**Background**
Supermarkets and discount stores collect shopping carts from the parking lot by hand, all day. Long rows are heavy, hard to steer and hard to stop on a slope. Stores need a battery-powered, walk-behind cart pusher, also worked by radio, so that one attendant can bring in a full row. They buy it through equipment dealers, who also service it.

**Goals**
- Push 20 nested carts, 454 kg in all, on the level and up a 5% grade. Hold them there when stopped.
- Forward speed 4.8 km/h.
- A 24 V machine with an 800 W drive, the class that the dealers service.
- An eight-hour shift on one charge: a third of it with a full row, a third returning empty, the rest standing. Recharge overnight from a NEMA 5-15 outlet.
- Drive from the handles or by remote from the far end of the row, never both at once. A released control, a lost radio link or a stop button must stop it.
- Roll by hand when the battery is flat.
- Carry a litter bin of at least 35 litres.

**Constraints**
- Carts: rear wheels 125 x 32 mm, 60 mm over the fork, 520 mm between centres. A cart is 1.0 m long and adds 250 mm to a nested row. The row must stay together in turns.
- Parked size at most 750 mm wide, 1,450 mm long and 1,260 mm high. In use, the warning light must show above carts 1,050 mm high.
- Handles 900 to 1,100 mm above the ground.
- Mass at most 230 kg.
- Used outdoors on paved lots, in rain.
- 600 machines a year, at a middle price: cost matters, but downtime costs the store more.
- The maker builds material-handling equipment. It has machining, welding, sheet metal, painting, assembly and electrical shops, and regular suppliers of castings, mouldings, rubber, gears, springs, circuit boards and standard components.

# The design

### What a full row asks of the drive

I allow 200 kg for the machine, so 654 kg moves. With 3% rolling resistance, the level takes 654 x 9.81 x 0.03 = 192 N. A 5% grade adds 321 N, which makes 513 N.

At 4.8 km/h, or 1.33 m/s, that is 684 W at the wheels and 760 W at the motor through gears of 90% efficiency. An 800 W motor just covers it, if the 3% is right.

Tyres of 305 mm turn at 84 rpm at that speed. Two gear stages, 14:70 and 14:84, give 30:1 from a 2,520 rpm motor. Its 3 N m becomes 3 x 30 x 0.9 = 81 N m, or 531 N at the ground. At the controller's 70 A limit, 148 N m gives 970 N for starting.

### One motor, two wheels that can turn apart

The attendant steers by swinging the machine on its rear caster. A solid axle would make both tyres skid: about 685 N on each x 0.7 x 0.29 m x 2 = 278 N m. The handles are 705 mm behind the axle, so that means 394 N by hand. Two motors avoid it but need two controllers and matched speeds. One motor with a differential needs neither.

I buy the transaxle complete, with a 4 N m spring-applied brake. Through 30:1 it holds 120 N m, or 787 N at the tyres, against 321 N of slope. A rod at the rear releases it by hand with 40 mm of travel.

### Holding the row without tipping

A flat bumper would let the first cart slide sideways as the machine swings. Instead, its rear wheels stand in two vee-bottomed cradles, 79 mm wide inside, so a 60 mm fork fits. The cradles bolt to 10 mm flanges with four rows of holes at 28 mm pitch, for other cart heights.

Twenty carts make a row of 1.0 + 19 x 0.25 = 5.75 m. A 7 m strap ties it together, and its spare length lies in a drained pocket.

Strap height matters. The full 970 N at an eye 170 mm up gives 165 N m. The 150 N in the cradles, 305 mm ahead of the axle, adds 46 N m. Against this 211 N m stands the machine's weight: with its mass centre an estimated 137 mm behind the axle, 269 N m. An eye at 250 mm would raise the tipping moment to 288 N m and lift the caster. Reversing or braking a row that hard puts 297 N of the pull at the machine's mass centre. Above 0.37 m, that lifts the caster too; the centre's height must be worked out, or the drive's limit lowered.

### Batteries that are also ballast

With a motor efficiency of 75%, a full row on the level draws about 380 W and the empty machine about 116 W. A third of eight hours of each takes 1.3 kWh, before grades and electronics. Two 12 V, 104 Ah AGM batteries hold 2.5 kWh, about 2.0 kWh of it usable. A 55 Ah pair would give only 1.06 kWh.

Lithium would save weight, but I want that weight. With about 70% of 200 kg on the drive axle, the grade needs a friction of 513 / 1,370 = 0.37. Taking out 37 kg at the batteries' position raises that to about 0.45, which is doubtful on wet paving.

### One station in command

A key selects hand, off or radio. Each way of driving needs two signals through separate contacts: a speed and an enable. The twist throttle turns 30 degrees each way. A 54:18 gear pair turns its potentiometer three times as far, and a spring centres it with 0.3 N m. A separate switch detects neutral.

The stop button, brake-release switch, motor thermal switch and charger relay are in series with the contactor. On radio, the receiver's fail-safe relay joins them. Any break cuts the drive and sets the brake, unless its release rod is out. Then the 5% grade pulls a full row down with 321 - 192 = 129 N, or more if it rolls more easily than I allow, and no stop button holds it. Before the machine is sold, the release must become one that is held from the handles and sets the brake when let go. I still have to work out a hand lever that doesn't turn with the throttle tube, a cable that gives the brake lever its 40 mm of travel, and a return that beats this lever's habit of staying past centre. For all three I need the lever's force from the transaxle's maker. The model doesn't have this yet: it still has the rod at the rear.

### Body, mast and light

The floor, wheel wells and fenders are one folded 5 mm hat section, closed by welded side and front plates. The mast is 152 x 64 mm in 3 mm sheet. Its weakest section is the open channel above the charger bay. A 250 N pull at the grips, about 0.51 m higher, gives 127 N m and some 19 MPa in bending. A pull on one grip adds twist, which is to be tested.

A fixed warning light would stand 1,295 mm high, over the parking limit. I put it on a pole that latches upright and folds rearward onto a rest.

The drive hangs by square rubber sleeves between 10 mm seats and folded clamps. The squares also take the drive torque. A 2 mm skid covers the motor and gear case.

### Rain above lead-acid batteries

The battery space must breathe, so I don't seal it fully. But foam and hinge close most of the hood's edge; high vents for charging gas must still be sized and drawn. Water that enters behind the hood lands on a 28 mm gutter. This falls 12 degrees toward the leaning housing wall and drains at both sides through the fenders. A hollow seal under the hood presses on it, and the electronics have their own roof. Skirts and a foam seal protect the controls inside the head.

### Making 600 a year

Press tools would have to be paid for by too few machines, so nearly all the body is laser cut and folded. Structural parts are S235, welded and then powder coated with their threads masked. The hood and light covers are 1.5 mm DC01. The hood is one blank with four welded front seams.

The electronics plate is bare 3 mm aluminium, because it cools the controller. Hubs are turned in C45 and broached. The throttle gear and sleeve are free-cutting steel, zinc plated. Wheels, caster, batteries, charger, hinge and bin are bought.

### Cables, assembly and service

Battery cables are 16 mm2, with an 80 A fuse on the positive post and an isolator in the negative lead. Motor leads pass through a floor grommet. Strobe and horn have their own 2 A fuse, so a short there doesn't stop the machine.

The welded chassis is coated first. Transaxle, caster, brake rod, skid and wheels follow, then charger and tested electronics plate, head controls, strobe, batteries, cradles and hood. The hood opens 70 degrees on a damped, latching stay, after the bin's lid and liner are taken off. The head cover lifts 175 mm on a service loop, which brings its plug into the open.

### Check against the brief

- **Row on a 5% grade:** not shown, 531 N against 513 N. The margin is thin and gone at 3.3% rolling resistance, so that is to be measured with a full row; beyond it, the motor's maker must allow the overload. Wet grip is to be tested.
- **Holding:** met by calculation with the release rod in, 787 N of brake against 321 N; tyre grip to be tested.
- **Speed:** met, 4.8 km/h.
- **Voltage and power:** met, 24 V and 800 W.
- **Shift:** to be tested; 1.3 kWh plus grades and electronics, from 2.0 kWh.
- **Recharge:** met for time and outlet, but the vents for charging gas are still missing; 104 Ah at 27 A is about four hours plus the final stage, through a NEMA 5-15 plug.
- **Controls and stopping:** missed while the release rod is out, because nothing then sets the brake. With the rod in, key, throttle, stop buttons and lost link are provided for in the circuit; release of the remote's buttons, its reach from the row's far end and stopping distance to be tested.
- **Rolling by hand:** provided by the brake release; effort to be tested.
- **Bin:** met, 42 litres against 35.
- **Carts:** met for wheel, fork and 520 mm centres; the 7 m strap covers the 5.75 m row. Holding in turns is to be tested.
- **Parked size:** met, 676 mm wide over lock and pull, 1,292 mm long and 1,140 mm high (750, 1,450 and 1,260 allowed).
- **Warning light:** met; the lens starts 1,201 mm up, over 1,050.
- **Handles:** met, 1,005 mm, within 900 to 1,100.
- **Mass:** 200 kg estimated against 230 kg; to be weighed.
- **Rain:** to be tested.
- **Volume:** no press tools to pay off; shop hours at 600 a year to be worked out.
- **Price:** not costed; to be priced before release.

Some weak spots stay open. The cradles clear the ground by only 45 mm, so the machine must go round higher speed bumps. Buyers must say if their lots allow that; if not, the cradles must be bolted higher. The first cart's wheels must be lifted over a front wall that stands up to 195 mm above the ground; it must become a gate that drops for loading. There is no obstacle sensor, so the attendant must watch the path. That alone won't save a child who steps in front of the row: no machine goes out until the receiver is proved to drive only while a remote button is held, and the stopping distance is measured with a full row down the 5% grade on wet paving. Whether it also needs a sensor must be settled first.

design.py (build123d, millimetres) builds the pieces and their assembly, and ends with product, the parts list, where each made piece names the folder of its shop programs. Its other words: bodies: what moves as one, the first standing still; joins: how the copies of a body hold; joints: a tree, each at 0 in the pose drawn; stops: copies that meet at the end of a range; loops: pins that close a linkage; couples: gears, screws, belts and cables; followers: pushed along until they touch; rolls: how it runs on the floor; springs: their two ends; cables: drawn only; order: each copy with the way it comes from, and how far; show: about six seconds of the product at work; along: threaded on before the wire is fixed; window: a spring in windows of both bodies; in_place: wound, tied or threaded where it sits; carries: the load of its use; yearly: how many are made in a year; spec: the ratings, loads, sizes and flows of such a product; drives: what moves each axis; tools: tool points with their payload; unit: two parts of one bought reducer or screw. Part 1 of 4:

FILE: design.py
"""Walk-behind, radio-controlled shopping cart pusher. x to the right, y forward, origin on the floor under the drive axle."""
from math import acos, asin, atan, atan2, cos, degrees, hypot, pi, radians, sin, sqrt, tan

from build123d import *


# Sheet
T_COVER, T_SKID, T_BOX, T_FRAME, T_FLANGE = 1.5, 2, 3, 5, 10
BEND_R = {T_COVER: 2, T_SKID: 2, T_BOX: 3, T_FRAME: 5}
SEAM = 0.25  # a welded corner has this gap and a relief at its root
CLEAR = {3: 3.4, 4: 4.5, 5: 5.5, 6: 6.6, 8: 9, 10: 11, 12: 13.5}
SHOULDER_HOLE, PANEL_PLAY = 6.2, 0.4  # for a shoulder screw's thread; round a panel fitting
CLINCH_HOLE, CLINCH_SHANK = {4: 5.4, 5: 6.4, 6: 8.7}, 0.9
STANDOFF_HOLE = {3: 4.2, 6: 8.7}
WASHER = {4: (4.3, 12, 1), 6: (6.4, 24, 1.6), 8: (8.4, 12, 4), 10: (10.5, 20, 2), 16: (17, 30, 3)}

# Body
HALF, FRONT_Y, SILL_Z, SKIRT_Z, TOE_Z, ARCH_R = 335, 205, 409, 218, 80, 175
REAR_Y, REAR_Z, LEAN, HOUSING = -490, 230, 12, 60
SHOULDER_Z, TOP_Z, TOP_HALF = 455, 636, 226
FLOOR_Z, TUB_HALF, FENDER_Z, APRON_Z = 241, 243, 345, 130
INNER_HALF, FLOOR_TOP = HALF - T_FRAME, FLOOR_Z + T_FRAME
BAY_HALF, BAY_LOW, BAY_HIGH = 200, 82, 270  # places on the rear face are measured up its slope
BAY_DEPTH = 110
BAY_MID = (BAY_LOW + BAY_HIGH) / 2
HORN_AT, HORN_D, KEY_AT, EARTH_AT = (-210, 338), 28, (165, 328), (-292, 178)
KEY_D, KEY_FLATS = 19, 16  # the double-D barrel of cam locks and key switches
KEY_PLATE = (160, 68)
KEY_SCREWS = [(x, v) for x in (-70, 70) for v in (-25, 25)]
KEY_WINDOW, KEY_SEAL = (100, 36), (1.5, 1)  # behind the key's plate: the way to its leads, and foam, free and squeezed
KEY_PROUD, KEY_L = KEY_SEAL[1] + T_COVER, 32
CHARGER_HOLES = [(x, y) for x in (-113, 113) for y in (-68, 68)]
HOOK_AT, HOOK_D, HOOK_R, HOOK_REACH, HOOK_TIP = (-164, 230), 10, 15, 85, 26
BAY_GROMMET, BAY_HOLE = (-126, 72), 20  # across and deep, in the roof
PLUG_AT = (-150, 118)

# Wheels and transaxle
TYRE_D, TYRE_W, TRACK = 305, 80, 580
RIM_D, LUGS = 142, 18
AXLE_Z = TYRE_D / 2
AXLE_D, KEY_W, KEY_L, SHAFT_D = 19.05, 4.76, 32, 25  # 3/4 inch axle end with a 3/16 inch square key
HUB_X, HUB_D, HUB_NECK, HUB_FLANGE_D, HUB_FLANGE, PILOT_D, PILOT_L = 242, 40, 30, 108, 10, 60, 6
HUB_L = HUB_NECK + HUB_FLANGE + PILOT_L
HUB_BORE, HUB_FILLET, KEYWAY = AXLE_D + 0.03, 3, (AXLE_D / 2 + KEY_W / 2 + 0.1, KEY_W + 0.04)
STUDS_A_WHEEL, STUD_PCD, STUD_SEAT, RIM_DISC = 3, 85, 10.5, 4
STAGE_1, STAGE_2, PINION_SHIFT = (1.25, 14, 70), (1.5, 14, 84), 0.3  # module and teeth, 30:1 in all
COUNTER_Y = -STAGE_2[0] * (STAGE_2[1] + STAGE_2[2]) / 2
MOTOR_Y = COUNTER_Y - STAGE_1[0] * (STAGE_1[1] + STAGE_1[2]) / 2
MOTOR_FACE, MOTOR_TAIL, MOTOR_D, CASE_SPLIT, DIFF_X = 30, -160, 120, 67, 105
MOUNT_X, SLEEVE, SLEEVE_W, CLAMP_BOLT_Y, CLAMP_HALF, HANGER_FOOT = 178, 50, 40, 49, 64, 37
SLEEVE_SEAT = SLEEVE / 2 - 0.6  # the clamp squeezes the 4 mm rubber by 15%
SKID_HALF, SKID_Z, SKID_REAR, SKID_FRONT, SKID_FOOT = 222, 66, (-170, -335), (85, 112), 26
SKID_SCREWS = [(x, y) for x in (-185, 185) for y in (SKID_REAR[1] - 16, SKID_FRONT[1] + 16)]
SKID_DRAINS = [(x, SKID_REAR[0] + 25) for x in (-120, 0, 120)]
FLOOR_GROMMET, FLOOR_HOLE, DRAIN_D = (0, -300), 32, 8
FLOOR_LEADS = [(-5, 3, 8), (5, 3, 8), (3, -5, 4), (-3, -5, 4)]  # place and diameter: the motor's two, the brake's and the switches'
FLOOR_DRAINS = [(x, y) for x in (-215, 215) for y in (-465, 178)]

# Caster and chain
CASTER_D, CASTER_W, SWIVEL_Y, TRAIL = 203, 50, -430, 63.5
CASTER_PLATE = (165, 108, 6)
CASTER_HOLES = [(x, y) for x in (-62.5, 62.5) for y in (-31, 31)]  # 4-1/4 x 6-1/2 inch caster plate
CHAIN_AT, LINK_PITCH, LINK_WIRE, LINK_W, LINKS = (176, -437), 30, 4, 16, 7

# Brake release
ROD_X, ROD_Z, KNOB_Y, KNOB_D = -210, 270, -532, 38
ROD_D, ROD_TRAVEL, LEVER_SLOT = 10, 40, (14, 66, 5)
CLEVIS_Y, CLEVIS_L, ROD_NUT = MOTOR_Y + ROD_TRAVEL / 2, 40, 5
GUIDE_Y = CLEVIS_Y - CLEVIS_L - ROD_NUT - ROD_TRAVEL
ROD_THREAD = 15
ROD_FRONT = CLEVIS_Y - CLEVIS_L + ROD_THREAD
ROD_L = ROD_FRONT - KNOB_Y
LEVER_ANGLE = degrees(atan(ROD_TRAVEL / 2 / (ROD_Z - AXLE_Z)))

# Cradles
CRADLE_X, CRADLE_W, CRADLE_L, CRADLE_Z, CRADLE_VEE = 260, 85, 180, 45, 12
CRADLE_BACK, CRADLE_FRONT, CRADLE_NOTCH = 215, 150, 40
BOLT_COLUMNS, BOLT_TOP, BOLT_PITCH, BOLT_ROWS = (160, CRADLE_X), 237, 28, 4
BOLT_HEIGHTS = [BOLT_TOP - k * BOLT_PITCH for k in range(BOLT_ROWS)]
FLANGE_IN, FLANGE_LOW = 125, 90
EYE_Z = 170  # so low that the drive's full pull on the strap leaves weight on the caster
STRAP_EYE, STRAP_W, STRAP_WEB, STRAP_L = (25, 10), 25, 1, 7000
STRAP_ROLL, STRAP_PITCH, STRAP_TURNS = 104, 1.25, 36  # its whole length, rolled up double
STRAP_POCKET, STRAP_POCKET_Z, STRAP_DRAIN_X = (180, 125, 45), 215, 72  # holds roll and hook, or the loose spare length of a short row
STRAP_HOOK, STRAP_HOOK_X, STRAP_SLOT, BUCKLE, FITTING_W = (75, 22, 3), 42, 66, (44, 12), 32

# Batteries: the largest sizes of BCI group 27
BATTERY, BATTERY_X, BATTERY_Y, POST = (173, 306, 208), 92, -87, (52, 125, 17)
TRAY = (182, 316, 16)  # one for each battery, with 2.5 of room at its sides and 3 at its ends
TIE_X, TIE_L, TIE_BELOW, BAR = 197, 250, 12, (40, 25)
PAD, PAD_SQUEEZE = (150, 30, 8), 2.4  # sponge, 450 N a battery; the bar is locked at this height between two nuts on each rod
POST_SEAT, FUSE_BAR, FUSE_STUD = 6, (62, 22, 3), (38, 32)  # the main fuse sits on the plus post
ISOLATOR_AT, ISOLATOR_FOOT, ISOLATOR_STUD, ISOLATOR_HOLES = (-287, -170), (66, 130, 3), (46, 30), [(-22, -56), (22, 56)]  # on the left fender
ISOLATOR_SCREWS = [(ISOLATOR_AT[0] + x, ISOLATOR_AT[1] + y) for x, y in ISOLATOR_HOLES]
CLIP_Y, CLIP_Z, CLIP_D, CLIP_ARM, CLIP_TAB = -258, 318, 14, 15, 2  # a clip on each wall of the tub holds a battery cable
CLIP_X = TUB_HALF - T_FRAME - CLIP_D / 2

# Electronics, on a plate in front of the bay
PLATE_HALF, PLATE_LOW, PLATE_HIGH, STANDOFF_L, UNIT_FOOT = 200, 72, 276, 16, 4
PLATE_SCREWS = [(x, v) for x in (-184, 184) for v in (103, 252)]
UNITS = {  # the middle of each unit, seen from the front, and its screws; studs that a cable joins lie 85 apart or more, for its two lugs
    "Controller": ((-85, 222), [(-70, -35), (70, 35)]),
    "Charger fuse": ((14, 218), [(0, -36), (0, 36)]),
    "Power block": ((-125, 115), [(-30, -30), (30, 30)]),
    "Contactor": ((20, 115), [(0, -30), (0, 30)]),
    "Fuse block": ((100, 115), [(0, -32), (0, 32)]),
    "Charger relay": ((150, 115), [(0, 24)]),
}
UNIT_SCREWS = [(x + dx, v + dv) for (x, v), holes in UNITS.values() for dx, dv in holes]
TERMINALS = {  # on each unit, all at one height
    "Controller": {"B+": (45, -25), "B-": (15, -25), "M1": (-20, -25), "M2": (-50, -25), "logic": (35, 22), "brake": (-35, 22)},
    "Charger fuse": {"in": (0, 16), "out": (0, -16)},
    "Power block": {"+1": (-20, -12), "+2": (20, -12), "-1": (-20, 12), "-2": (20, 12)},
    "Contactor": {"in": (-11, -10), "out": (-11, 12), "coil": (12, 12)},
    "Fuse block": {"feed": (0, -20), "key": (-12, 20), "lamps": (0, 20), "gauge": (12, 20)},
    "Charger relay": {"coil": (7, 0), "contact": (-7, 0)},
}
TERMINAL_H = 54
BOARD_AT, BOARD, BOARD_CORNER, BOARD_POST = (95, 218), (120, 90, 1.6), 3, 10
BOARD_HOLES = [(x, y) for x in (-55, 55) for y in (-40, 40)]
BOARD_PLUGS = {"power": (-40, -35), "loop": (-12, -35), "strobe": (36, -35), "controller": (-36, 35), "head": (-2, 35), "radio": (33, 35)}
COVER_Y, COVER_HALF, COVER_LEG, COVER_FOOT = -276, 266, 196, (20, 24)
COVER_TAIL, COVER_LAP = (250, 60), 6  # its roof narrows at the rear, and lies on the gutter
COVER_SCREWS = [(s * (COVER_HALF - COVER_FOOT[0] / 2), COVER_Y + 14) for s in (-1, 1)]  # on the fenders, clear of the batteries

# Mast and head
MAST_HALF, MAST_PROUD, MAST_DEPTH, MAST_WINDOW = 76, 6, 58, 335
HEAD_Z, HEAD_TOP, HEAD_REAR, HEAD_LIP, HEAD_SCREW_X = 958, 1043, -762, 53, 30
SKIRT_GAP, POLE_SKIRT, HEAD_SEAL, HEAD_SEAL_GAP = 0.5, 22, (5, 4.5), 3  # the cover's skirts overhang the walls, and squeeze a foam seal by a third
LIP_GAP, LIP_SCREW, LIP_PLAY = 1.2, (5, 6, 5), 1  # the rear lip is screwed to its wall; the front lip stands clear, and floats on two shoulder screws
HEAD_DRAINS = [(x, -745) for x in (-55, 55)]
VISOR_DROP, VISOR_HALF, VISOR_L = 58, 62, 36
STOP_Z, STOP_D, STOP_LUG = 1018, 22, (3, 1.6)  # IEC 60947 22 mm panel hole with its notch
BUTTON_AT, BUTTON_D, GAUGE_AT, GAUGE = (-32, -738), 16, (0, -660), (37, 25)
GAUGE_BEZEL, GAUGE_SEAL = 3, (1.5, 1)  # free and squeezed
POCKET_AT, POCKET, REMOTE = 503, (76, 100, 28), (66, 118, 25)
RECEIVER_AT, RECEIVER, RECEIVER_EAR, RECEIVER_HOLE = 700, (84, 84, 30), (53, -15), 20  # its plug passes the hole
MAST_GLAND = (58, 712)  # across and up the slope, under the visor
GLAND_THREAD, GLAND_L, GLAND_PLATE, GLAND_DRAIN = (12, 1.5), 22, 23, 6  # a gland grips the strobe's lead at each end of its loop
LEAD_D, ENTRY_Y, ENTRY_LEADS = 4, -618, [(-6, 0, 5), (6, 0, 5)]  # the mast's loom leaves the head through one grommet
THROTTLE_SOCKET_AT, COVER_SOCKET_AT = (-42, -622), (48, -655)  # one stands on the head's floor, the other hangs from the cover
SOCKET_H, SOCKET_EAR, PLUG_H, LATCH_BITE = 26, (19, 3), 16, 0.6
SOCKET_SCREW, SOCKET_STUD = ((x, y - SOCKET_EAR[0]) for x, y in (THROTTLE_SOCKET_AT, COVER_SOCKET_AT))

# Throttle
HANDLE_Y, HANDLE_Z, HANDLE_D, HANDLE_WALL, HANDLE_HALF, GRIP_L, GRIP_D, TWIST = -705, 1005, 20, 2.5, 222, 115, 28, 30
TUBE_HALF, BUSH_D, BUSH_FLANGE, END_PLAY = HANDLE_HALF - 3, 23, 1.5, 0.3
TUBE_D, TUBE_LEAD, DOG = HANDLE_D - 0.1, 1, (4, 3)  # ground size and lead-in; the screws' dog points enter holes in the tube
GEAR_M, GEAR_TEETH, POT_TEETH, GEAR_FACE, GEAR_HUB, POT_HUB, POT_SHAFT = 1, 54, 18, 8, (32, 12), (14, 8), 6
GEAR_BORE, POT_BORE, POT_FLAT, GEAR_SCREW, POT_SCREW, GEAR_CHAMFER = HANDLE_D, POT_SHAFT + 0.03, 0.5, 6, 3, 0.5
GEAR_X = -(MAST_HALF - T_BOX - BUSH_FLANGE - END_PLAY)
POT_Y, POT_X = HANDLE_Y + GEAR_M * (GEAR_TEETH + POT_TEETH) / 2 + 0.2, -41
POT_BUSH, POT_LUG, BRACKET_SCREWS = 10, (2.6, 9.5), [(x, -680) for x in (-18, 14)]
POT_TRIM = 12  # the potentiometer is turned up to so far either way, until it reads half in neutral, and its nut locks it
PIN_D, PIN_L, STOP_PIN_X, STOP_PIN_REACH, SPRING_PIN_ARM = 6, 24, 45, 35, 20
SPRING_WIRE, SPRING_R, SPRING_COILS, SPRING_PITCH, SPRING_LEG, SPRING_PRELOAD = 2, 12, 4, 2.6, 20, 35  # 0.3 N m in neutral, 0.56 at the stops
SPRING_KNEE, SPRING_X = (PIN_D + SPRING_WIRE) / 2, GEAR_X + GEAR_HUB[1] + GEAR_FACE + 0.5 + SPRING_WIRE / 2
FINGER_X, FINGER_ARM, FINGER_L = -34, 29, 21  # the fixed finger between the spring's legs
SPACER_X = SPRING_X + SPRING_COILS * SPRING_PITCH + SPRING_WIRE / 2 + 0.5  # the throttle sleeve shuts the spring in against the gear
SPACER_D, SPACER_L, SPACER_BOSS, SPACER_SCREW_X = 32, 93, (40, 20), 25
NEUTRAL_X, NEUTRAL_D, NEUTRAL_BALL, DIMPLE = -10, 10, 4, 5  # the neutral switch's ball lies in a hole of the sleeve, and closes it from 4 degrees of twist
NEUTRAL_NOSE, NEUTRAL_L, NEUTRAL_Y = 18.5, 42, POT_Y + 16
NEUTRAL_TIP = SPACER_D / 2 + sqrt(NEUTRAL_BALL ** 2 - (DIMPLE / 2) ** 2) - NEUTRAL_BALL

# Strobe pole
PIVOT_Y, PIVOT_Z, POLE, POLE_WALL, POLE_L, POLE_TAIL, PLUNGER_ARM, PLUNGER_LIFT = -632, 1030, 25, 2, 140, 64, 50, 9
POLE_X = MAST_HALF + WASHER[8][2] + 0.4 + POLE / 2
CHEEK_X = 2 * POLE_X - MAST_HALF
PIVOT_D, PIVOT_L, BOSS_D, BOSS_L, PLUNGER_THREAD = 8, 40, 22, 18, (15.875, 2.309)  # 5/8-11 UNC
PLUNGER_BITE, PLUNGER_SET, PLUNGER_NUT, REST_Y = 6, 1.5, 9, -742  # into the pole; room to turn its bevel forward
BUMPER, BUMPER_SQUEEZE, BUMPER_ARM = (10, 3), 0.5, 57  # the latched pole's tail presses on it, and the steel stays clear
WEB_Y = -POLE / 2 - BUMPER[1] + BUMPER_SQUEEZE
LAMP_X, LAMP_PLATE, LAMP_SCREW, LAMP_D = 114, (108, 94), 26, 72
LAMP_STUB, LAMP_PLUG, LAMP_HOLE, LEAD_OFFSET = (8, 2, 9), (10, 32), 14, 8  # IEC 61076-2-104 M8 connector; its plug hangs in the pole
GUARD_WIRE, GUARD_R, UPRIGHT_HOOP, CROSS_HOOP = 6, 9, (42, 108, 40), (49, 114, 26)  # half width, reach, offset
GUARD_SCREWS = [(x, y) for x in (-24, 24) for y in (-39, 39)]

# Hood
HOOD_Z, CREASE_Y, NOSE_Z, NOSE_LEAN, HEM_Z, HOOD_GAP, HOOD_OPEN = 570, -40, 542, 22, 412, 3, 70
HOOD_R = 4  # inside the blends between the hood's facets
HOOD_RETURN, SEAL_H, RIB = 10, 4.5, (520, 30, 22)  # turned-in edges; foam, squeezed by a third; ribs under the bin
KNUCKLE_D, LEAF_T, HINGE_HALF, HINGE_ARM = 7, 1.5, 320, 16
HINGE_Y, HINGE_Z, HINGE_SCREWS = FRONT_Y + KNUCKLE_D / 2, 410.5, range(-304, 305, 152)
LOCK_Y, LOCK_Z = -310, 433
LOCK_L, CAM_SQUARE, KEEPER = 16, 7, (22, 10)
PULL_Y, PULL = -392, (64, 18)
STRUT_X, STRUT_HEAD_Y, STRUT_EYE, STRUT_SPARE, LUG_HALF, LUG_DROP, LUG_FOOT = 296, -30, 20, 10, 40, 28, 45

# Gutter under the joint of hood and housing: it falls to the housing's front wall, and runs down both sides and out through the fenders
GUTTER_W, GUTTER_GAP, GUTTER_HALF, GUTTER_LAND = 28, 14, 320, 8
GUTTER_SEAL, GUTTER_SEAL_DEPTH = (12, 19, 2), 74  # width, free height and wall; the hood squeezes it by a quarter

# Bin
BIN_Y, BIN_WALL = -120, 2.5
FILM, CUFF = 0.6, 105
BIN_ROWS = [(0, 315, 200, 45), (385, 360, 255, 55), (400, 380, 275, 62), (525, 395, 288, 66)]  # height, width, depth, corner
BIN_SCREW_X, RIB_YS = 95, (BIN_Y - 50, BIN_Y + 50)
BIN_SCREWS = [(x, y) for x in (-BIN_SCREW_X, BIN_SCREW_X) for y in RIB_YS]

SIN, COS, TAN = sin(radians(LEAN)), cos(radians(LEAN)), tan(radians(LEAN))
FACET = degrees(atan((HALF - TOP_HALF) / (TOP_Z - SHOULDER_Z)))  # the shoulders lean in by this
BASE = (Align.CENTER, Align.CENTER, Align.MIN)
CUT, SIDES = Mode.SUBTRACT, (-1, 1)
X, Y, Z = Vector(1, 0, 0), Vector(0, 1, 0), Vector(0, 0, 1)
REAR = Plane((0, REAR_Y, REAR_Z), X, (0, -COS, -SIN))  # the rear face, seen from behind


def rear_y(z, depth=0):
    """y at height z, that far inside the leaning rear face."""
    return REAR_Y - (z - REAR_Z) * TAN + depth / COS


def slope(z, depth=0):
    """How far up the rear face height z lies, at that depth."""
    return (z - REAR_Z - depth * SIN) / COS


def half_at(z):
    """Half the body's width at height z on the shoulders."""
    return HALF - (z - SHOULDER_Z) * tan(radians(FACET))


def swung(point, axis, angle):
    return axis.position + (point - axis.position).rotate(axis, angle)


def facing_front(depth):
    """The plane at that depth inside the rear face, seen from the front."""
    return Plane(REAR.from_local_coords((0, 0, -depth)), -X, -REAR.z_dir)


PANEL = facing_front(BAY_DEPTH + STANDOFF_L + T_BOX)
HEAD_FRONT = rear_y(HEAD_Z, MAST_DEPTH)
GUTTER_Z = HOOD_Z - T_COVER - GUTTER_GAP  # under the seal
GUTTER_TOP = Vector(half_at(GUTTER_Z) - (T_COVER + GUTTER_GAP) / cos(radians(FACET)), slope(GUTTER_Z, GUTTER_SEAL_DEPTH))  # its outside corners, seen from behind
GUTTER_KNEE = Vector(GUTTER_HALF, slope(GUTTER_Z - (GUTTER_HALF - GUTTER_TOP.X) / tan(radians(FACET)), GUTTER_SEAL_DEPTH))
GUTTER_FALL = (GUTTER_KNEE - GUTTER_TOP).get_angle(X)
COVER_Z = GUTTER_Z + (HOUSING + GUTTER_W - GUTTER_SEAL_DEPTH) * SIN + T_COVER
NOSE = Plane((0, HINGE_Y, HINGE_Z), -X, Y.rotate(Axis.X, NOSE_LEAN)).offset(-KNUCKLE_D / 2)  # the hood's front face
LUG_X = STRUT_X + STRUT_EYE / 2 + T_BOX
LUG_TOP = SHOULDER_Z + (HALF - LUG_X - T_COVER / cos(radians(FACET))) / tan(radians(FACET))
STRUT_FOOT, STRUT_HEAD = Vector(STRUT_X, PULL_Y, LOCK_Z), Vector(STRUT_X, STRUT_HEAD_Y, LUG_TOP - LUG_DROP)  # a key reaches the foot through the pull's opening
STRUT_SHUT = (STRUT_HEAD - STRUT_FOOT).length
STRUT_STROKE = (swung(STRUT_HEAD, Axis((0, HINGE_Y, HINGE_Z), -X), HOOD_OPEN) - STRUT_FOOT).length - STRUT_SHUT


# ---------------------------------------------------------------- features

def setback(t, angle=90, r=None):
    """From the outside corner of a bend to where the flat begins."""
    return ((r or BEND_R[t]) + t) * tan(radians(abs(angle)) / 2)


def flange(sheet, a, b, angle, shape, t, relief=0, r=None):
    """Edge flange on the sheet that lies on the plane, along its outside corner from a to b (metal on the right); a positive angle folds up.
    shape: its length, or its outline from b round to a, in its own plane or in space. relief: how far past a and b the edge is cut back.
    r: the inside radius, if not the usual one. Gives the flange's plane: origin at a, x along the bend, y away from it."""
    r = r or BEND_R[t]
    a, b = (sheet.from_local_coords(p) for p in (a, b))
    along, width, back = (b - a).normalized(), (b - a).length, setback(t, angle, r)
    edge = Plane(a, along, sheet.z_dir)
    with BuildSketch(edge) as strip:
        with Locations((width / 2, 0)):
            Rectangle(width + 2 * relief, 2 * back)
    extrude(strip.sketch, t, sheet.z_dir, mode=CUT)
    axis = Axis(edge.from_local_coords((0, -back, t + r if angle > 0 else -r)), along if angle > 0 else -along)
    with BuildSketch(Plane(edge.from_local_coords((0, -back, 0)), along, -edge.y_dir)) as section:
        Rectangle(width, t, align=Align.MIN)
    revolve(section.sketch, axis, abs(angle))
    turned = Plane(swung(edge.from_local_coords((0, -2 * back, 0)), axis, abs(angle)), along, sheet.z_dir.rotate(axis, abs(angle)))
    outline = [(width, shape), (0, shape)] if isinstance(shape, (int, float)) else [flat(turned, p) for p in shape]
    with BuildSketch(turned) as leg:
        Polygon((0, back), (width, back), *outline, align=None)
    extrude(leg.sketch, t, turned.z_dir)
    return turned


def flat(plane, point):
    """A point in space as seen on a plane; one that is given in the plane stays."""
    return tuple(plane.to_local_coords(Vector(point)))[:2] if len(tuple(point)) == 3 else point


def pierce(sheet, spots, d, t):
    """Round holes through the sheet that lies on the plane."""
    with BuildSketch(sheet) as holes:
        with Locations(*[flat(sheet, p) for p in spots]):
            Circle(d / 2)
    extrude(holes.sketch, t, sheet.z_dir, mode=CUT)


def window(sheet, spot, w, h, r, t):
    """An opening with round corners through the sheet that lies on the plane."""
    with BuildSketch(sheet) as opening:
        with Locations(flat(sheet, spot)):
            RectangleRounded(w, h, r)
    extrude(opening.sketch, t, sheet.z_dir, mode=CUT)


def double_d(sheet, spot, t):
    """The hole for a lock's barrel, whose two flats keep it from turning."""
    with BuildSketch(sheet) as hole:
        with Locations(flat(sheet, spot)):
            Circle((KEY_D + PANEL_PLAY) / 2)
            Rectangle(KEY_FLATS + PANEL_PLAY, 2 * KEY_D, mode=Mode.INTERSECT)
    extrude(hole.sketch, t, sheet.z_dir, mode=CUT)


def channel(length, width, height, t):
    """A blank along X with both long edges folded up."""
    with BuildSketch() as web:
        Rectangle(length, width)
    extrude(web.sketch, t, Z)
    for s in (1, -1):
        flange(Plane.XY, (-s * length / 2, s * width / 2), (s * length / 2, s * width / 2), 90, height, t)


def box_walls(w, h, height, t, sides=range(4)):
    """Folds up the top, right, bottom and left walls of a blank w by h, with round reliefs and closed corners. Gives their planes."""
    back = setback(t)
    corners = [Vector(-w / 2, h / 2), Vector(w / 2, h / 2), Vector(w / 2, -h / 2), Vector(-w / 2, -h / 2)]
    pierce(Plane.XY, [(sx * (w / 2 - back), sy * (h / 2 - back)) for k, (sx, sy) in enumerate(((-1, 1), (1, 1), (1, -1), (-1, -1))) if k in sides and (k - 1) % 4 in sides], 2 * t, t)
    walls = {}
    for k in sides:
        a, b = corners[k], corners[(k + 1) % 4]
        start, end = ((back + t) * (side % 4 in sides) for side in (k - 1, k + 1))
        way, width = (b - a).normalized(), (b - a).length - start - end
        wing_a, wing_b = (max(inset - t - SEAM / 2, 0) for inset in (start, end))
        outline = [(width + wing_b, back)] * bool(end) + [(width + wing_b, height), (-wing_a, height)] + [(-wing_a, back)] * bool(start)
        walls[k] = flange(Plane.XY, a + way * start, b - way * end, 90, outline, t, relief=back + t)
    return walls


def round_part(profile, axis=Axis.Z, mode=Mode.ADD):
    """Revolves (radius, along) points about Z or X."""
    with BuildSketch(Plane.XZ if axis == Axis.Z else Plane.XY) as half:
        Polygon(*(profile if axis == Axis.Z else [(along, r) for r, along in profile]), align=None)
    revolve(half.sketch, axis, mode=mode)


def boss(d, z0, z1, *spots, mode=Mode.ADD):
    """Cylinders along Z."""
    with Locations(*[(x, y, z0) for x, y in spots or [(0, 0)]]):
        Cylinder(d / 2, z1 - z0, align=BASE, mode=mode)


def barrel(d, x0, x1, *spots, mode=Mode.ADD):
    """Cylinders along X, at (y, z)."""
    with Locations(*[((x0 + x1) / 2, y, z) for y, z in spots or [(0, 0)]]):
        Cylinder(d / 2, abs(x1 - x0), rotation=(0, 90, 0), mode=mode)


def block(w, h, z0, z1, *spots, r=0, mode=Mode.ADD):
    """Blocks along Z, with round corners if r is given."""
    with BuildSketch(Plane.XY.offset(z0)) as outline:
        with Locations(*spots or [(0, 0)]):
            RectangleRounded(w, h, r) if r else Rectangle(w, h)
    extrude(outline.sketch, z1 - z0, Z, mode=mode)


def hexagon(across, start, length, plane=Plane.XY, mode=Mode.ADD):
    with BuildSketch(plane.offset(start)) as outline:
        RegularPolygon(across / 2, 6, major_radius=False)
    extrude(outline.sketch, length, plane.z_dir, mode=mode)


def teeth(plane, module, count, shift=0.0, backlash=0.1, turn=0.0):
    """Outline of a 20 degree involute gear, with a tooth at the angle turn."""
    pressure, pitch_r = radians(20), module * count / 2
    base_r, tip_r, root_r = pitch_r * cos(pressure), pitch_r + module * (1 + shift), pitch_r - module * (1.25 - shift)
    involute = lambda angle: tan(angle) - angle
    half = lambda r: (module * (pi / 2 + 2 * shift * tan(pressure)) - backlash) / (2 * pitch_r) + involute(pressure) - involute(acos(min(base_r / r, 1)))
    low_r = max(base_r, root_r)
    at = lambda r, side, mid=0: (r * cos(mid + side * half(r)), r * sin(mid + side * half(r)))
    with BuildLine(mode=Mode.PRIVATE) as tooth:
        for side in (-1, 1):
            ThreePointArc(at(low_r, side), at((2 * low_r + tip_r) / 3, side), at(tip_r, side))
            if low_r > root_r:
                Line(at(root_r, side), at(low_r, side))
        ThreePointArc(at(tip_r, -1), at(tip_r, 0), at(tip_r, 1))
        ThreePointArc(at(root_r, 1), at(root_r, 0, pi / count), at(root_r, -1, 2 * pi / count))
    return plane * Face(Wire([edge.rotate(Axis.Z, turn + 360 * k / count) for k in range(count) for edge in tooth.edges()]))


def strip_along(middle, t, width):
    """A strip of that thickness and width; its middle line, of lines and arcs that run into each other, is drawn in (x, z)."""
    beside = lambda curve, share, s: curve @ share + (curve % share).rotate(Axis.Z, 90) * s * t / 2
    with BuildSketch(Plane.XZ) as section:
        with BuildLine():
            for edge, s in ((edge, s) for edge in middle.edges() for s in SIDES):
                points = [beside(edge, share, s) for share in (0, 0.5, 1)]
                Line(points[0], points[2]) if edge.geom_type == GeomType.LINE else ThreePointArc(*points)
            for end in (0, 1):
                Line(*[beside(middle, end, s) for s in SIDES])
        make_face()
    extrude(section.sketch, width / 2, both=True)


def ring_of_wire(length, width, wire):
    """An oval ring along X, outside sizes, lying in XY."""
    with BuildPart() as ring:
        with BuildSketch(mode=Mode.PRIVATE) as oval:
            SlotOverall(length - wire, width - wire)
        path = oval.sketch.wire()
        with BuildSketch(Plane(path @ 0, z_dir=path % 0)):
            Circle(wire / 2)
        sweep(path=path)
    return ring.part


# ---------------------------------------------------------------- chassis

def make_tub():
    """Floor, wheel wells and fenders in one hat section. Origin: the underside over the axle."""
    t, front, back = T_FRAME, FRONT_Y - T_FRAME, setback(T_FRAME)
    rear, rear_top, rise = rear_y(FLOOR_Z, T_BOX), rear_y(FENDER_Z - back, T_BOX), FENDER_Z - FLOOR_Z
    with BuildPart() as tub:
        with BuildSketch():
            Polygon((-TUB_HALF, rear), (TUB_HALF, rear), (TUB_HALF, front), (-TUB_HALF, front), align=None)
        extrude(amount=t)
        for side in (1, -1):
            x = side * TUB_HALF
            outline = [(x, rear_top, rise - back), (x, rear_top, rise), (x, front, rise)][::side]
            wall = flange(Plane.XY, *[(x, front), (x, rear)][::side], 90, outline, t)
            fender = flange(wall, *[flat(wall, (x, y, rise)) for y in (front, rear_top)][::side], -90, INNER_HALF - TUB_HALF + t, t)
            pierce(fender, [(*spot, rise) for spot in (*COVER_SCREWS, *ISOLATOR_SCREWS) if spot[0] * side > 0], 5, t)
            drain = (side * INNER_HALF, rear_y(FENDER_Z, HOUSING + GUTTER_W / 2), rise)
            window(fender, drain, GUTTER_W / COS, 2 * (INNER_HALF - GUTTER_HALF), 3, t)  # the gutter drains here
            pierce(wall, [(x, CLIP_Y, CLIP_Z - CLIP_ARM - FLOOR_Z)], 5, t)
        pierce(Plane.XY, [(x, SWIVEL_Y + y) for x, y in CASTER_HOLES], CLEAR[12], t)
        pierce(Plane.XY, [FLOOR_GROMMET], FLOOR_HOLE, t)
        window(Plane.XY, (ROD_X, MOTOR_Y), *LEVER_SLOT, t)  # the brake lever comes up here
        pierce(Plane.XY, SKID_SCREWS, 5, t)
        pierce(Plane.XY, [CHAIN_AT], CLEAR[6], t)
        pierce(Plane.XY, FLOOR_DRAINS, DRAIN_D, t)
        pierce(Plane.XY, [(x, BATTERY_Y) for x in (-TIE_X, TIE_X)], CLEAR[8], t)
    return tub.part


def make_side_plate():
    """Drawn in (y, z) of the machine."""
    ear_z = SHOULDER_Z - T_BOX * sin(radians(FACET))
    with BuildPart() as plate:
        with BuildSketch() as outline:
            Polygon((FRONT_Y, TOE_Z), (FRONT_Y, SILL_Z), (rear_y(SILL_Z, HOUSING), SILL_Z), (rear_y(ear_z, HOUSING), ear_z),
                    (rear_y(ear_z, T_BOX), ear_z), (rear_y(SKIRT_Z, T_BOX), SKIRT_Z), (0, SKIRT_Z), (0, TOE_Z), align=None)
            with Locations((0, AXLE_Z)):
                Circle(ARCH_R, mode=CUT)
            fillet(outline.vertices().filter_by_position(Axis.Y, TOE_Z - 1, SKIRT_Z + 1), 5)
        extrude(amount=T_FRAME)
    return plate.part


def make_front_plate():
    """Drawn in (x, z) of the machine."""
    with BuildPart() as plate:
        with BuildSketch():
            with Locations((0, APRON_Z)):
                Rectangle(2 * INNER_HALF, SILL_Z - 1 - APRON_Z, align=(Align.CENTER, Align.MIN))
        extrude(amount=T_FRAME)
        pierce(Plane.XY, [(0, EYE_Z)], CLEAR[10], T_FRAME)
        pierce(Plane.XY, [(s * x, z) for s in SIDES for x in BOLT_COLUMNS for z in BOLT_HEIGHTS], CLEAR[12], T_FRAME)  # room for the cradle bolts' tips
        pierce(Plane.XY, [(x, HINGE_Z - HINGE_ARM) for x in HINGE_SCREWS], 5, T_FRAME)
    return plate.part


def make_strap_pocket():
    """Open at the top, welded to the front plate by its three walls. Origin: the middle of its face."""
    w, h, depth = STRAP_POCKET
    with BuildPart() as pocket:
        with BuildSketch():
            Rectangle(w, h)
        extrude(amount=T_SKID)
        floor = box_walls(w, h, depth, T_SKID, sides=(1, 2, 3))[2]
        pierce(floor, [(s * STRAP_DRAIN_X, -h / 2, depth / 2) for s in SIDES], DRAIN_D, T_SKID)
    return pocket.part


def make_cradle_flange():
    """Two columns of tapped holes set the cradle for the cart's track and height. Drawn in (x, z) of the machine."""
    outer, top = CRADLE_X + CRADLE_W / 2, CRADLE_Z + CRADLE_BACK
    with BuildPart() as plate:
        with BuildSketch() as outline:
            Polygon((FLANGE_IN, top), (FLANGE_IN, APRON_Z), (FLANGE_IN + APRON_Z - FLANGE_LOW, FLANGE_LOW), (outer, FLANGE_LOW), (outer, top), align=None)
            fillet(outline.vertices(), 5)
        extrude(amount=T_FLANGE)
        pierce(Plane.XY, [(x, z) for x in BOLT_COLUMNS for z in BOLT_HEIGHTS], 10, T_FLANGE)
    return plate.part


def make_axle_hanger():
    """Web that carries the body's weight and the drive's torque between floor and seat. Drawn in (y, z), from the seat's top."""
    height = FLOOR_Z - AXLE_Z - SLEEVE_SEAT - T_FLANGE
    with BuildPart() as hanger:
        with BuildSketch():
            Polygon((-HANGER_FOOT, 0), (HANGER_FOOT, 0), (CLAMP_HALF, height), (-CLAMP_HALF, height), align=None)
        extrude(amount=T_FLANGE)
    return hanger.part


def make_axle_seat():
    """Lies on the axle's rubber sleeve, and is tapped for the clamp's bolts."""
    with BuildPart() as seat:
        with BuildSketch():
            RectangleRounded(SLEEVE_W, 2 * CLAMP_HALF, 5)
        extrude(amount=T_FLANGE)
        pierce(Plane.XY, [(0, -CLAMP_BOLT_Y), (0, CLAMP_BOLT_Y)], 10, T_FLANGE)
    return seat.part


def make_axle_clamp():
    """Holds the axle's square rubber sleeve up against the seat, and so takes the drive's torque."""
    t, half, height = T_FRAME, SLEEVE / 2 + T_FRAME, 2 * SLEEVE_SEAT + T_FRAME
    with BuildPart() as clamp:
        with BuildSketch():
            Rectangle(SLEEVE_W, 2 * half)
        extrude(amount=t)
        for s in (1, -1):
            leg = flange(Plane.XY, (-s * SLEEVE_W / 2, s * half), (s * SLEEVE_W / 2, s * half), 90, height, t)
            ear = flange(leg, (0, height), (SLEEVE_W, height), -90, CLAMP_HALF - SLEEVE / 2, t)
            pierce(ear, [(0, s * CLAMP_BOLT_Y, 0)], CLEAR[10] + 1, t)
    return clamp.part


def make_motor_cover():
    """Skid under motor and gear case."""
    t, rise = T_SKID, FLOOR_Z - SKID_Z
    with BuildPart() as skid:
        with BuildSketch():
            Polygon((-SKID_HALF, SKID_REAR[0]), (SKID_HALF, SKID_REAR[0]), (SKID_HALF, SKID_FRONT[0]), (-SKID_HALF, SKID_FRONT[0]), align=None)
        extrude(amount=t)
        for s, (low, high) in ((1, SKID_FRONT), (-1, SKID_REAR)):
            angle, run = degrees(atan(rise / abs(high - low))), hypot(rise, high - low)
            run -= t / tan(radians(angle))
            wall = flange(Plane.XY, (-s * SKID_HALF, low), (s * SKID_HALF, low), angle, run, t)
            foot = flange(wall, (0, run), (2 * SKID_HALF, run), -angle, SKID_FOOT + 4, t)
            pierce(foot, [(x, y, rise) for x, y in SKID_SCREWS if y * s > 0], CLEAR[6], t)
        pierce(Plane.XY, SKID_DRAINS, 12, t)
    return skid.part


def make_rear_panel():
    """The faceted rear face with its roof and shoulders, in the rear face's own coordinates."""
    t, sheet = T_BOX, Plane.XY.offset(-T_BOX)
    top, shoulder, slot = slope(TOP_Z), slope(SHOULDER_Z), MAST_HALF + SEAM / 2
    mitre = t * tan(radians(90 - FACET) / 2) + SEAM / 2
    place = lambda x, z, depth: REAR.to_local_coords(Vector(x, rear_y(z, depth), z))
    with BuildPart() as panel:
        with BuildSketch(sheet):
            Polygon((-HALF, 0), (HALF, 0), (HALF, shoulder), (TOP_HALF, top), (-TOP_HALF, top), (-HALF, shoulder), align=None)
            with Locations((0, BAY_MID)):
                RectangleRounded(2 * BAY_HALF, BAY_HIGH - BAY_LOW, 12, mode=CUT)
            with Locations((0, BAY_MID)):
                Rectangle(2 * slot, top, align=(Align.CENTER, Align.MIN), mode=CUT)
        extrude(amount=t)
        for s in (1, -1):
            outward = Vector(s * cos(radians(FACET)), 0, sin(radians(FACET)))
            high, low = Vector(s * TOP_HALF, top), Vector(s * HALF, shoulder)
            way, mitre_z = (low - high).normalized(), TOP_Z - mitre * cos(radians(FACET))
            outline = [place(s * HALF, SHOULDER_Z, 8), place(s * HALF, SHOULDER_Z, HOUSING), place(s * half_at(mitre_z), mitre_z, HOUSING), place(s * half_at(mitre_z), mitre_z, 8)]
            flange(sheet, *[high + way * 7, low - way * 3][::s], -outward.get_angle(REAR.z_dir), outline[::s], t, relief=10)
            outline = [place(s * (TOP_HALF - mitre), TOP_Z, 8), place(s * (TOP_HALF - mitre), TOP_Z, HOUSING), place(s * slot, TOP_Z, HOUSING)]
            flange(sheet, *[(s * slot, top), (s * (TOP_HALF - 7), top)][::s], -90 - LEAN, outline[::s], t, relief=2)
        pierce(sheet, [HORN_AT], HORN_D + PANEL_PLAY, t)
        window(sheet, KEY_AT, *KEY_WINDOW, 6, t)
        pierce(sheet, [(KEY_AT[0] + x, KEY_AT[1] + v) for x, v in KEY_SCREWS], 4, t)
        pierce(sheet, [EARTH_AT], CLEAR[6], t)
        pierce(sheet, [(ROD_X, slope(ROD_Z, t / 2))], ROD_D + 2, t)
    return panel.part


def make_key_plate():
    """Carries the key switch, and covers the window to its leads. Origin: the middle of its back."""
    with BuildPart() as plate:
        with BuildSketch():
            RectangleRounded(*KEY_PLATE, 3)
        extrude(amount=T_COVER)
        double_d(Plane.XY, (0, 0), T_COVER)
        pierce(Plane.XY, KEY_SCREWS, CLEAR[4] + 0.3, T_COVER)
    return plate.part


def make_housing_front():
    """Arch that closes the rear housing above the gutter, and stands on the fenders. In the rear face's own coordinates."""
    t, sheet, inside = T_SKID, Plane.XY.offset(-HOUSING), T_BOX + SEAM
    wall, roof_z = inside / cos(radians(FACET)), TOP_Z - inside
    knee_z, foot, leg = SHOULDER_Z + (T_FRAME - wall) / tan(radians(FACET)), slope(FENDER_Z, HOUSING - t), GUTTER_HALF - GUTTER_LAND
    outside = [(x, slope(z, HOUSING)) for x, z in ((MAST_HALF, TOP_Z), (MAST_HALF, roof_z), (half_at(roof_z) - wall, roof_z), (INNER_HALF, knee_z))]
    arch = [(leg, GUTTER_KNEE.Y - GUTTER_LAND * tan(radians(90 - GUTTER_FALL) / 2)), (GUTTER_TOP.X - GUTTER_LAND * tan(radians(GUTTER_FALL) / 2), GUTTER_TOP.Y - GUTTER_LAND)]
    right = [*outside, (INNER_HALF, foot), (leg, foot), *arch]
    with BuildPart() as front:
        with BuildSketch(sheet):
            Polygon(*[(-x, v) for x, v in right], *right[::-1], align=None)
        extrude(amount=t)
    return front.part


def make_gutter():
    """A strip that stands square on the housing's front. Origin: the middle of its top, at that wall; y points forward."""
    t, sheet, run = T_SKID, Plane.XY.offset(-T_SKID), (GUTTER_KNEE - GUTTER_TOP).length
    with BuildPart() as gutter:
        with BuildSketch(sheet):
            Rectangle(2 * GUTTER_TOP.X, GUTTER_W, align=(Align.CENTER, Align.MIN))
        extrude(amount=t)
        for s in (1, -1):
            shoulder = flange(sheet, *[(s * GUTTER_TOP.X, y) for y in (GUTTER_W, 0)][::s], -GUTTER_FALL, run, t)
            foot = [(s * GUTTER_HALF, y, slope(FENDER_Z, HOUSING + y) - GUTTER_TOP.Y) for y in (0, GUTTER_W)]
            flange(shoulder, (0, run), (GUTTER_W, run), GUTTER_FALL - 90, foot[::s], t)
    return gutter.part


def make_charger_bay():
    """Open box behind the rear panel's opening. Origin: the middle of its back, outside."""
    t = T_BOX
    w, h = 2 * (BAY_HALF + t), BAY_HIGH - BAY_LOW + 2 * t
    with BuildPart() as bay:
        with BuildSketch():
            Rectangle(w, h)
        extrude(amount=t)
        roof = box_walls(w, h, BAY_DEPTH, t)[0]
        pierce(roof, [(BAY_GROMMET[0], 0, BAY_DEPTH + t - BAY_GROMMET[1])], BAY_HOLE, t)
        pierce(Plane.XY, CHARGER_HOLES, CLINCH_HOLE[6], t)
        pierce(Plane.XY, [(x, v - BAY_MID) for x, v in PLATE_SCREWS], STANDOFF_HOLE[6], t)
    return bay.part


def make_cord_hook():
    with BuildPart() as hook:
        with BuildLine(Plane.YZ):
            FilletPolyline((0, 0), (0, HOOK_REACH), (HOOK_TIP, HOOK_REACH), radius=HOOK_R)
        with BuildSketch():
            Circle(HOOK_D / 2)
        sweep()
    return hook.part


def make_rod_guide():
    """Origin: on the floor, under the front face."""
    t, width = T_FRAME, 26
    with BuildPart() as guide:
        with BuildSketch():
            Rectangle(width, 28, align=(Align.CENTER, Align.MAX))
        extrude(amount=t)
        post = flange(Plane.XY, (-width / 2, 0), (width / 2, 0), 90, ROD_Z - FLOOR_TOP + 15, t)
        pierce(post, [(0, 0, ROD_Z - FLOOR_TOP)], ROD_D + 0.4, t)
    return guide.part


def make_brake_rod():
    """Threaded at both ends."""
    with BuildPart() as rod:
        Cylinder(ROD_D / 2, ROD_L, align=BASE)
        chamfer(rod.edges().filter_by(GeomType.CIRCLE), 0.5)
    return rod.part


def make_fender_lug():
    """Carries the strut's foot. Origin: the middle of its welded edge."""
    height, foot, tip = LOCK_Z - FENDER_Z, 25, 12
    with BuildPart() as lug:
        with BuildSketch() as outline:
            Polygon((-foot, 0), (foot, 0), (tip, height + tip), (-tip, height + tip), align=None)
            fillet(outline.vertices().group_by(Axis.Y)[-1], 10)
        extrude(amount=T_FLANGE)
        pierce(Plane.XY, [(0, height)], 6, T_FLANGE)
    return lug.part


def make_hood_lug():
    """Its foot spreads the strut's load over the hood's shoulder. Origin: the middle of the bend's outside corner."""
    with BuildPart() as lug:
        with BuildSketch() as outline:
            Rectangle(2 * LUG_HALF, LUG_DROP + 12, align=(Align.CENTER, Align.MAX))
            fillet(outline.vertices().group_by(Axis.Y)[0], 12)
        extrude(amount=T_BOX)
        flange(Plane.XY, (-LUG_HALF, 0), (LUG_HALF, 0), FACET, LUG_FOOT, T_BOX)
        pierce(Plane.XY, [(0, -LUG_DROP)], SHOULDER_HOLE, T_BOX)
    return lug.part


def make_lock_keeper():
    """The hood lock's hook swings under it. Origin: on the side plate, flush with its top edge."""
    with BuildPart() as keeper:
        with BuildSketch() as outline:
            Rectangle(*KEEPER, align=(Align.MIN, Align.MAX))
            fillet(outline.vertices().group_by(Axis.X)[-1], 2)
        extrude(amount=T_FRAME)
    return keeper.part


def make_battery_tray():
    w, h, height = TRAY
    with BuildPart() as tray:
        with BuildSketch():
            Rectangle(w, h)
        extrude(amount=T_SKID)
        box_walls(w, h, height, T_SKID)
        window(Plane.XY, (0, 0), 90, 200, 20, T_SKID)  # welded to the floor round this opening
    return tray.part


def make_battery_bar():
    with BuildPart() as bar:
        channel(2 * (TIE_X + 14), *BAR, T_BOX)
        pierce(Plane.XY, [(-TIE_X, 0), (TIE_X, 0)], CLEAR[8] + 1, T_BOX)
    return bar.part


def make_electronics_plate():
    """Also the controller's heat sink. Its front face is z = 0."""
    sheet = Plane.XY.offset(-T_BOX)
    with BuildPart() as plate:
        with BuildSketch(sheet):
            with Locations((0, (PLATE_LOW + PLATE_HIGH) / 2)):
                RectangleRounded(2 * PLATE_HALF, PLATE_HIGH - PLATE_LOW, 8)
        extrude(amount=T_BOX)
        pierce(sheet, PLATE_SCREWS, CLEAR[6] + 0.4, T_BOX)
        pierce(sheet, UNIT_SCREWS, CLINCH_HOLE[4], T_BOX)
        pierce(sheet, [(BOARD_AT[0] + x, BOARD_AT[1] + y) for x, y in BOARD_HOLES], STANDOFF_HOLE[3], T_BOX)
    return plate.part

def make_electronics_cover():
    """Roofs the electronics and walls them off from the batteries. Origin: its roof's top, over the axle."""
    t, sheet = T_COVER, Plane.XY.offset(-T_COVER)
    rear, drop = rear_y(COVER_Z - t, HOUSING + GUTTER_W - COVER_LAP), COVER_Z - FLOOR_TOP - 2
    seat, toe = COVER_Z - FENDER_Z, COVER_HALF - COVER_FOOT[0]
    right = [(COVER_TAIL[0], rear), (COVER_HALF, rear + COVER_TAIL[1]), (COVER_HALF, COVER_Y)]
    with BuildPart() as cover:
        with BuildSketch(sheet):
            Polygon(*right, *[(-x, y) for x, y in right[::-1]], align=None)
        extrude(amount=t)
        outline = [(s * x, COVER_Y, -z) for s in (1, -1) for x, z in [(COVER_HALF, seat), (toe, seat), (toe, seat - 5), (COVER_LEG, seat - 5), (COVER_LEG, drop)][::s]]
        wall = flange(sheet, (-COVER_HALF, COVER_Y), (COVER_HALF, COVER_Y), -90, outline, t)
        for s, screw in zip(SIDES, COVER_SCREWS):
            foot = flange(wall, *[flat(wall, (s * x, COVER_Y, -seat)) for x in (toe, COVER_HALF)[::s]], 90, COVER_FOOT[1] + t, t)
            pierce(foot, [(*screw, -seat)], CLEAR[6], t)
    return cover.part


# ---------------------------------------------------------------- cradles

def cradle_outline():
    """The pocket's outside corners as (y, z), from the top of the back wall round to the top of the front wall."""
    knee = CRADLE_L / 2 * tan(radians(CRADLE_VEE))
    return [(0, CRADLE_BACK), (0, knee), (CRADLE_L / 2, 0), (CRADLE_L, knee), (CRADLE_L, CRADLE_FRONT)]


def make_cradle():
    """A cart's rear wheel drops into the vee. Origin: on the back face, level with the vee's point."""
    t, half = T_FRAME, CRADLE_W / 2 - T_BOX
    knee, leg = cradle_outline()[1][1], CRADLE_L / 2 / cos(radians(CRADLE_VEE))
    back = Plane((0, 0, 0), -X, Y)
    with BuildPart() as cradle:
        with BuildSketch(back):
            Polygon((-half, knee), (half, knee), (half, CRADLE_BACK), (-half, CRADLE_BACK), align=None)
        extrude(amount=t)
        near = flange(back, (half, knee), (-half, knee), 90 - CRADLE_VEE, leg, t)
        far = flange(near, (0, leg), (2 * half, leg), 2 * CRADLE_VEE, leg, t)
        front = flange(far, (0, leg), (2 * half, leg), 90 - CRADLE_VEE, CRADLE_FRONT - knee, t)
        bolts = [z - CRADLE_Z for z in BOLT_HEIGHTS]
        pierce(back, [(0, z) for z in bolts], CLEAR[10], t)
        with BuildSketch(front):  # the socket reaches the lower bolt through this notch
            with Locations(flat(front, (0, CRADLE_L, CRADLE_FRONT))):
                SlotCenterToCenter(2 * (CRADLE_FRONT - bolts[2] + 8), CRADLE_NOTCH, rotation=90)
        extrude(amount=t, mode=CUT)
    return cradle.part


def make_cradle_cheek():
    """Drawn in the cradle's (y, z)."""
    top, shoulder = 45, 110
    with BuildPart() as cheek:
        with BuildSketch() as outline:
            Polygon(*cradle_outline(), (shoulder, CRADLE_FRONT), (top, CRADLE_BACK), align=None)
            fillet([v for v in outline.vertices() if v.Y < CRADLE_FRONT - 1 or 1 < v.X < CRADLE_L - 1], BEND_R[T_FRAME] + T_FRAME)
        extrude(amount=T_BOX)
        pierce(Plane.XY, [(CRADLE_L / 2, T_FRAME + 0.5 + DRAIN_D / 2)], DRAIN_D, T_BOX)  # rain runs out of the vee
    return cheek.part


# ---------------------------------------------------------------- mast, head and throttle

def make_mast():
    """Channel that stands on the charger bay, in the rear face's own coordinates."""
    t, sheet, low = T_BOX, Plane.XY.offset(MAST_PROUD - T_BOX), BAY_HIGH + T_BOX
    top = slope(HEAD_Z, t - MAST_PROUD)
    with BuildPart() as mast:
        with BuildSketch(sheet):
            Polygon((-MAST_HALF, low), (MAST_HALF, low), (MAST_HALF, top), (-MAST_HALF, top), align=None)
        extrude(amount=t)
        for s in (-1, 1):
            x = s * MAST_HALF
            flange(sheet, *[(x, top), (x, low)][::s], -90, [(x, low, -MAST_DEPTH), (x, slope(HEAD_Z + 0.7, MAST_DEPTH), -MAST_DEPTH)][::s], t)
    return mast.part


def make_mast_front():
    """Closes the channel; the harness leaves under its lower edge. Its front face is z = 0."""
    sheet, top = Plane.XY.offset(-T_BOX), slope(HEAD_Z, MAST_DEPTH)
    with BuildPart() as plate:
        with BuildSketch(sheet):
            with Locations((0, MAST_WINDOW)):
                Rectangle(2 * (MAST_HALF - T_BOX), top - MAST_WINDOW, align=(Align.CENTER, Align.MIN))
        extrude(amount=T_BOX)
        pierce(sheet, [(s * RECEIVER_EAR[0], RECEIVER_AT + RECEIVER_EAR[1]) for s in (-1, 1)], 3, T_BOX)
        pierce(sheet, [(0, RECEIVER_AT + RECEIVER_EAR[1])], RECEIVER_HOLE, T_BOX)
        pierce(sheet, [(-MAST_GLAND[0], MAST_GLAND[1])], CLEAR[12], T_BOX)
    return plate.part


def make_gland_plate():
    """Takes a gland's thread, on the mast and on the pole's tail; there its clipped corners drain the pole."""
    with BuildPart() as plate:
        with BuildSketch() as outline:
            Rectangle(GLAND_PLATE, GLAND_PLATE)
            chamfer(outline.vertices(), GLAND_DRAIN)
        extrude(amount=T_FRAME)
        pierce(Plane.XY, [(0, 0)], GLAND_THREAD[0], T_FRAME)
    return plate.part


def head_screws():
    """The head cover's screws, rear then front, as (place on the head's wall, outward)."""
    front = facing_front(MAST_DEPTH)
    return ([(Vector(x, HEAD_REAR + T_COVER, HANDLE_Z), -Y) for x in (-HEAD_SCREW_X, HEAD_SCREW_X)]
            + [(front.from_local_coords((x, slope(HEAD_TOP - 20, MAST_DEPTH))), front.z_dir) for x in (-HEAD_SCREW_X, HEAD_SCREW_X)])


def make_head():
    """Open box on the mast; its corner seams and their reliefs are welded shut. Origin: the underside, over the axle."""
    t, rear, height = T_BOX, HEAD_REAR + T_COVER, HEAD_TOP - T_COVER - HEAD_SEAL_GAP - HEAD_Z
    back, front_back, down = setback(t), setback(t, 90 + LEAN), Vector(0, 0, HEAD_Z)
    inset, wing = MAST_HALF - back - t, back - SEAM / 2
    front_at = lambda z: HEAD_FRONT - z * TAN
    with BuildPart() as head:
        with BuildSketch():
            Polygon((-MAST_HALF, rear), (MAST_HALF, rear), (MAST_HALF, HEAD_FRONT), (-MAST_HALF, HEAD_FRONT), align=None)
        extrude(amount=t)
        pierce(Plane.XY, [(s * (MAST_HALF - back), y) for s in (-1, 1) for y in (rear + back, HEAD_FRONT - front_back)], 2 * t, t)
        for s in (1, -1):
            x = s * MAST_HALF
            outline = [(x, rear, back), (x, rear, height), (x, front_at(height), height), (x, front_at(back), back)]
            side = flange(Plane.XY, *[(x, HEAD_FRONT - front_back - t), (x, rear + back + t)][::s], 90, outline[::s], t, relief=front_back + t)
            pierce(side, [(x, HANDLE_Y, HANDLE_Z - HEAD_Z)], BUSH_D, t)
            if s == 1:
                pierce(side, [(x, PIVOT_Y, PIVOT_Z - HEAD_Z)], SHOULDER_HOLE, t)
        wall = lambda start, end: [(2 * inset + wing, start), (2 * inset + wing, end), (-wing, end), (-wing, start)]
        rear_wall = flange(Plane.XY, (inset, rear), (-inset, rear), 90, wall(back, height), t, relief=back + t)
        front_wall = flange(Plane.XY, (-inset, HEAD_FRONT), (inset, HEAD_FRONT), 90 + LEAN, wall(front_back, height / COS), t, relief=back + t)
        window(rear_wall, (0, rear, STOP_Z - HEAD_Z + 10), 36, 56, 10, t)  # the stop button drops in with the cover
        for wall_plane, screws in ((rear_wall, head_screws()[:2]), (front_wall, head_screws()[2:])):
            pierce(wall_plane, [at - down for at, _ in screws], CLINCH_HOLE[4], t)
        pierce(Plane.XY, [(0, ENTRY_Y)], FLOOR_HOLE, t)
        pierce(Plane.XY, [SOCKET_SCREW], 4, t)
        pierce(Plane.XY, HEAD_DRAINS, DRAIN_D, t)
        with BuildSketch():  # slots, to set the throttle gears' mesh
            with Locations(*BRACKET_SCREWS):
                SlotCenterToCenter(2, CLEAR[4], rotation=90)
        extrude(amount=t, mode=CUT)
    return head.part


def make_head_cover():
    """Lid with a skirt on each side, a rear lip for the stop button and a front lip that ends in the receiver's visor. Origin: the top, over the axle."""
    t, sheet, down = T_COVER, Plane.XY.offset(-T_COVER), Vector(0, 0, HEAD_TOP)
    half, back, front_back = MAST_HALF + SKIRT_GAP + t, setback(t), setback(t, 90 - LEAN)
    front_at = lambda drop: rear_y(HEAD_TOP - drop, MAST_DEPTH + LIP_GAP + t)
    front, inset, wing = front_at(0), half - back - t, back - SEAM / 2
    with BuildPart() as cover:
        with BuildSketch(sheet):
            Polygon((-half, HEAD_REAR), (half, HEAD_REAR), (half, front), (-half, front), align=None)
        extrude(amount=t)
        pierce(sheet, [(s * (half - back), y) for s in SIDES for y in (HEAD_REAR + back, front - front_back)], 2 * t, t)
        # The left skirt drops over the throttle tube; the right one ends above the pole's bracket and rest, and drops over its pivot.
        for s, drop, (y, z), slot in ((-1, HEAD_LIP, (HANDLE_Y, HANDLE_Z), BUSH_D + 3), (1, POLE_SKIRT, (PIVOT_Y, PIVOT_Z), WASHER[8][1] + 1.5)):
            x = s * half
            outline = [(x, HEAD_REAR, -back), (x, HEAD_REAR, -drop), (x, front_at(drop), -drop), (x, front_at(back), -back)]
            skirt = flange(sheet, *[(x, front - front_back - t), (x, HEAD_REAR + back + t)][::s], -90, outline[::s], t, relief=back + t)
            with BuildSketch(skirt):
                with Locations(flat(skirt, (x, y, -drop))):
                    SlotCenterToCenter(2 * (z - HEAD_TOP + drop), slot, rotation=90)
            extrude(amount=t, mode=CUT)
        lip = lambda start, end: [(2 * inset + wing, start), (2 * inset + wing, end), (-wing, end), (-wing, start)]
        rear_lip = flange(sheet, (inset, HEAD_REAR), (-inset, HEAD_REAR), -90, lip(back, HEAD_LIP), t, relief=back + t)
        front_lip = flange(sheet, (-inset, front), (inset, front), LEAN - 90, lip(front_back, VISOR_DROP), t, relief=back + t)
        flange(front_lip, (inset - VISOR_HALF, VISOR_DROP), (inset + VISOR_HALF, VISOR_DROP), 60, VISOR_L, t, relief=MAST_HALF)
        pierce(rear_lip, [(0, HEAD_REAR, STOP_Z - HEAD_TOP)], STOP_D + PANEL_PLAY, t)
        window(rear_lip, (0, HEAD_REAR, STOP_Z + STOP_D / 2 - HEAD_TOP), STOP_LUG[0] + PANEL_PLAY, 2 * STOP_LUG[1] + PANEL_PLAY, 0.2, t)
        pierce(rear_lip, [at - down for at, _ in head_screws()[:2]], CLEAR[4] + 0.5, t)
        # The seal lifts the cover until these holes bear on the screws' shoulders.
        pierce(front_lip, [at - down + REAR.y_dir * (LIP_PLAY / 2 - 0.1) for at, _ in head_screws()[2:]], LIP_SCREW[0] + LIP_PLAY, t)
        pierce(sheet, [SOCKET_STUD], 4, t)
        pierce(sheet, [BUTTON_AT], BUTTON_D + PANEL_PLAY, t)
        window(sheet, GAUGE_AT, *GAUGE, 1, t)
    return cover.part


def make_remote_pocket():
    """Open at the top, welded to the mast by its three walls. Origin: the middle of its face."""
    w, h, depth = POCKET
    with BuildPart() as pocket:
        with BuildSketch():
            Rectangle(w, h)
        extrude(amount=T_COVER)
        box_walls(w, h, depth, T_COVER, sides=(1, 2, 3))
    return pocket.part
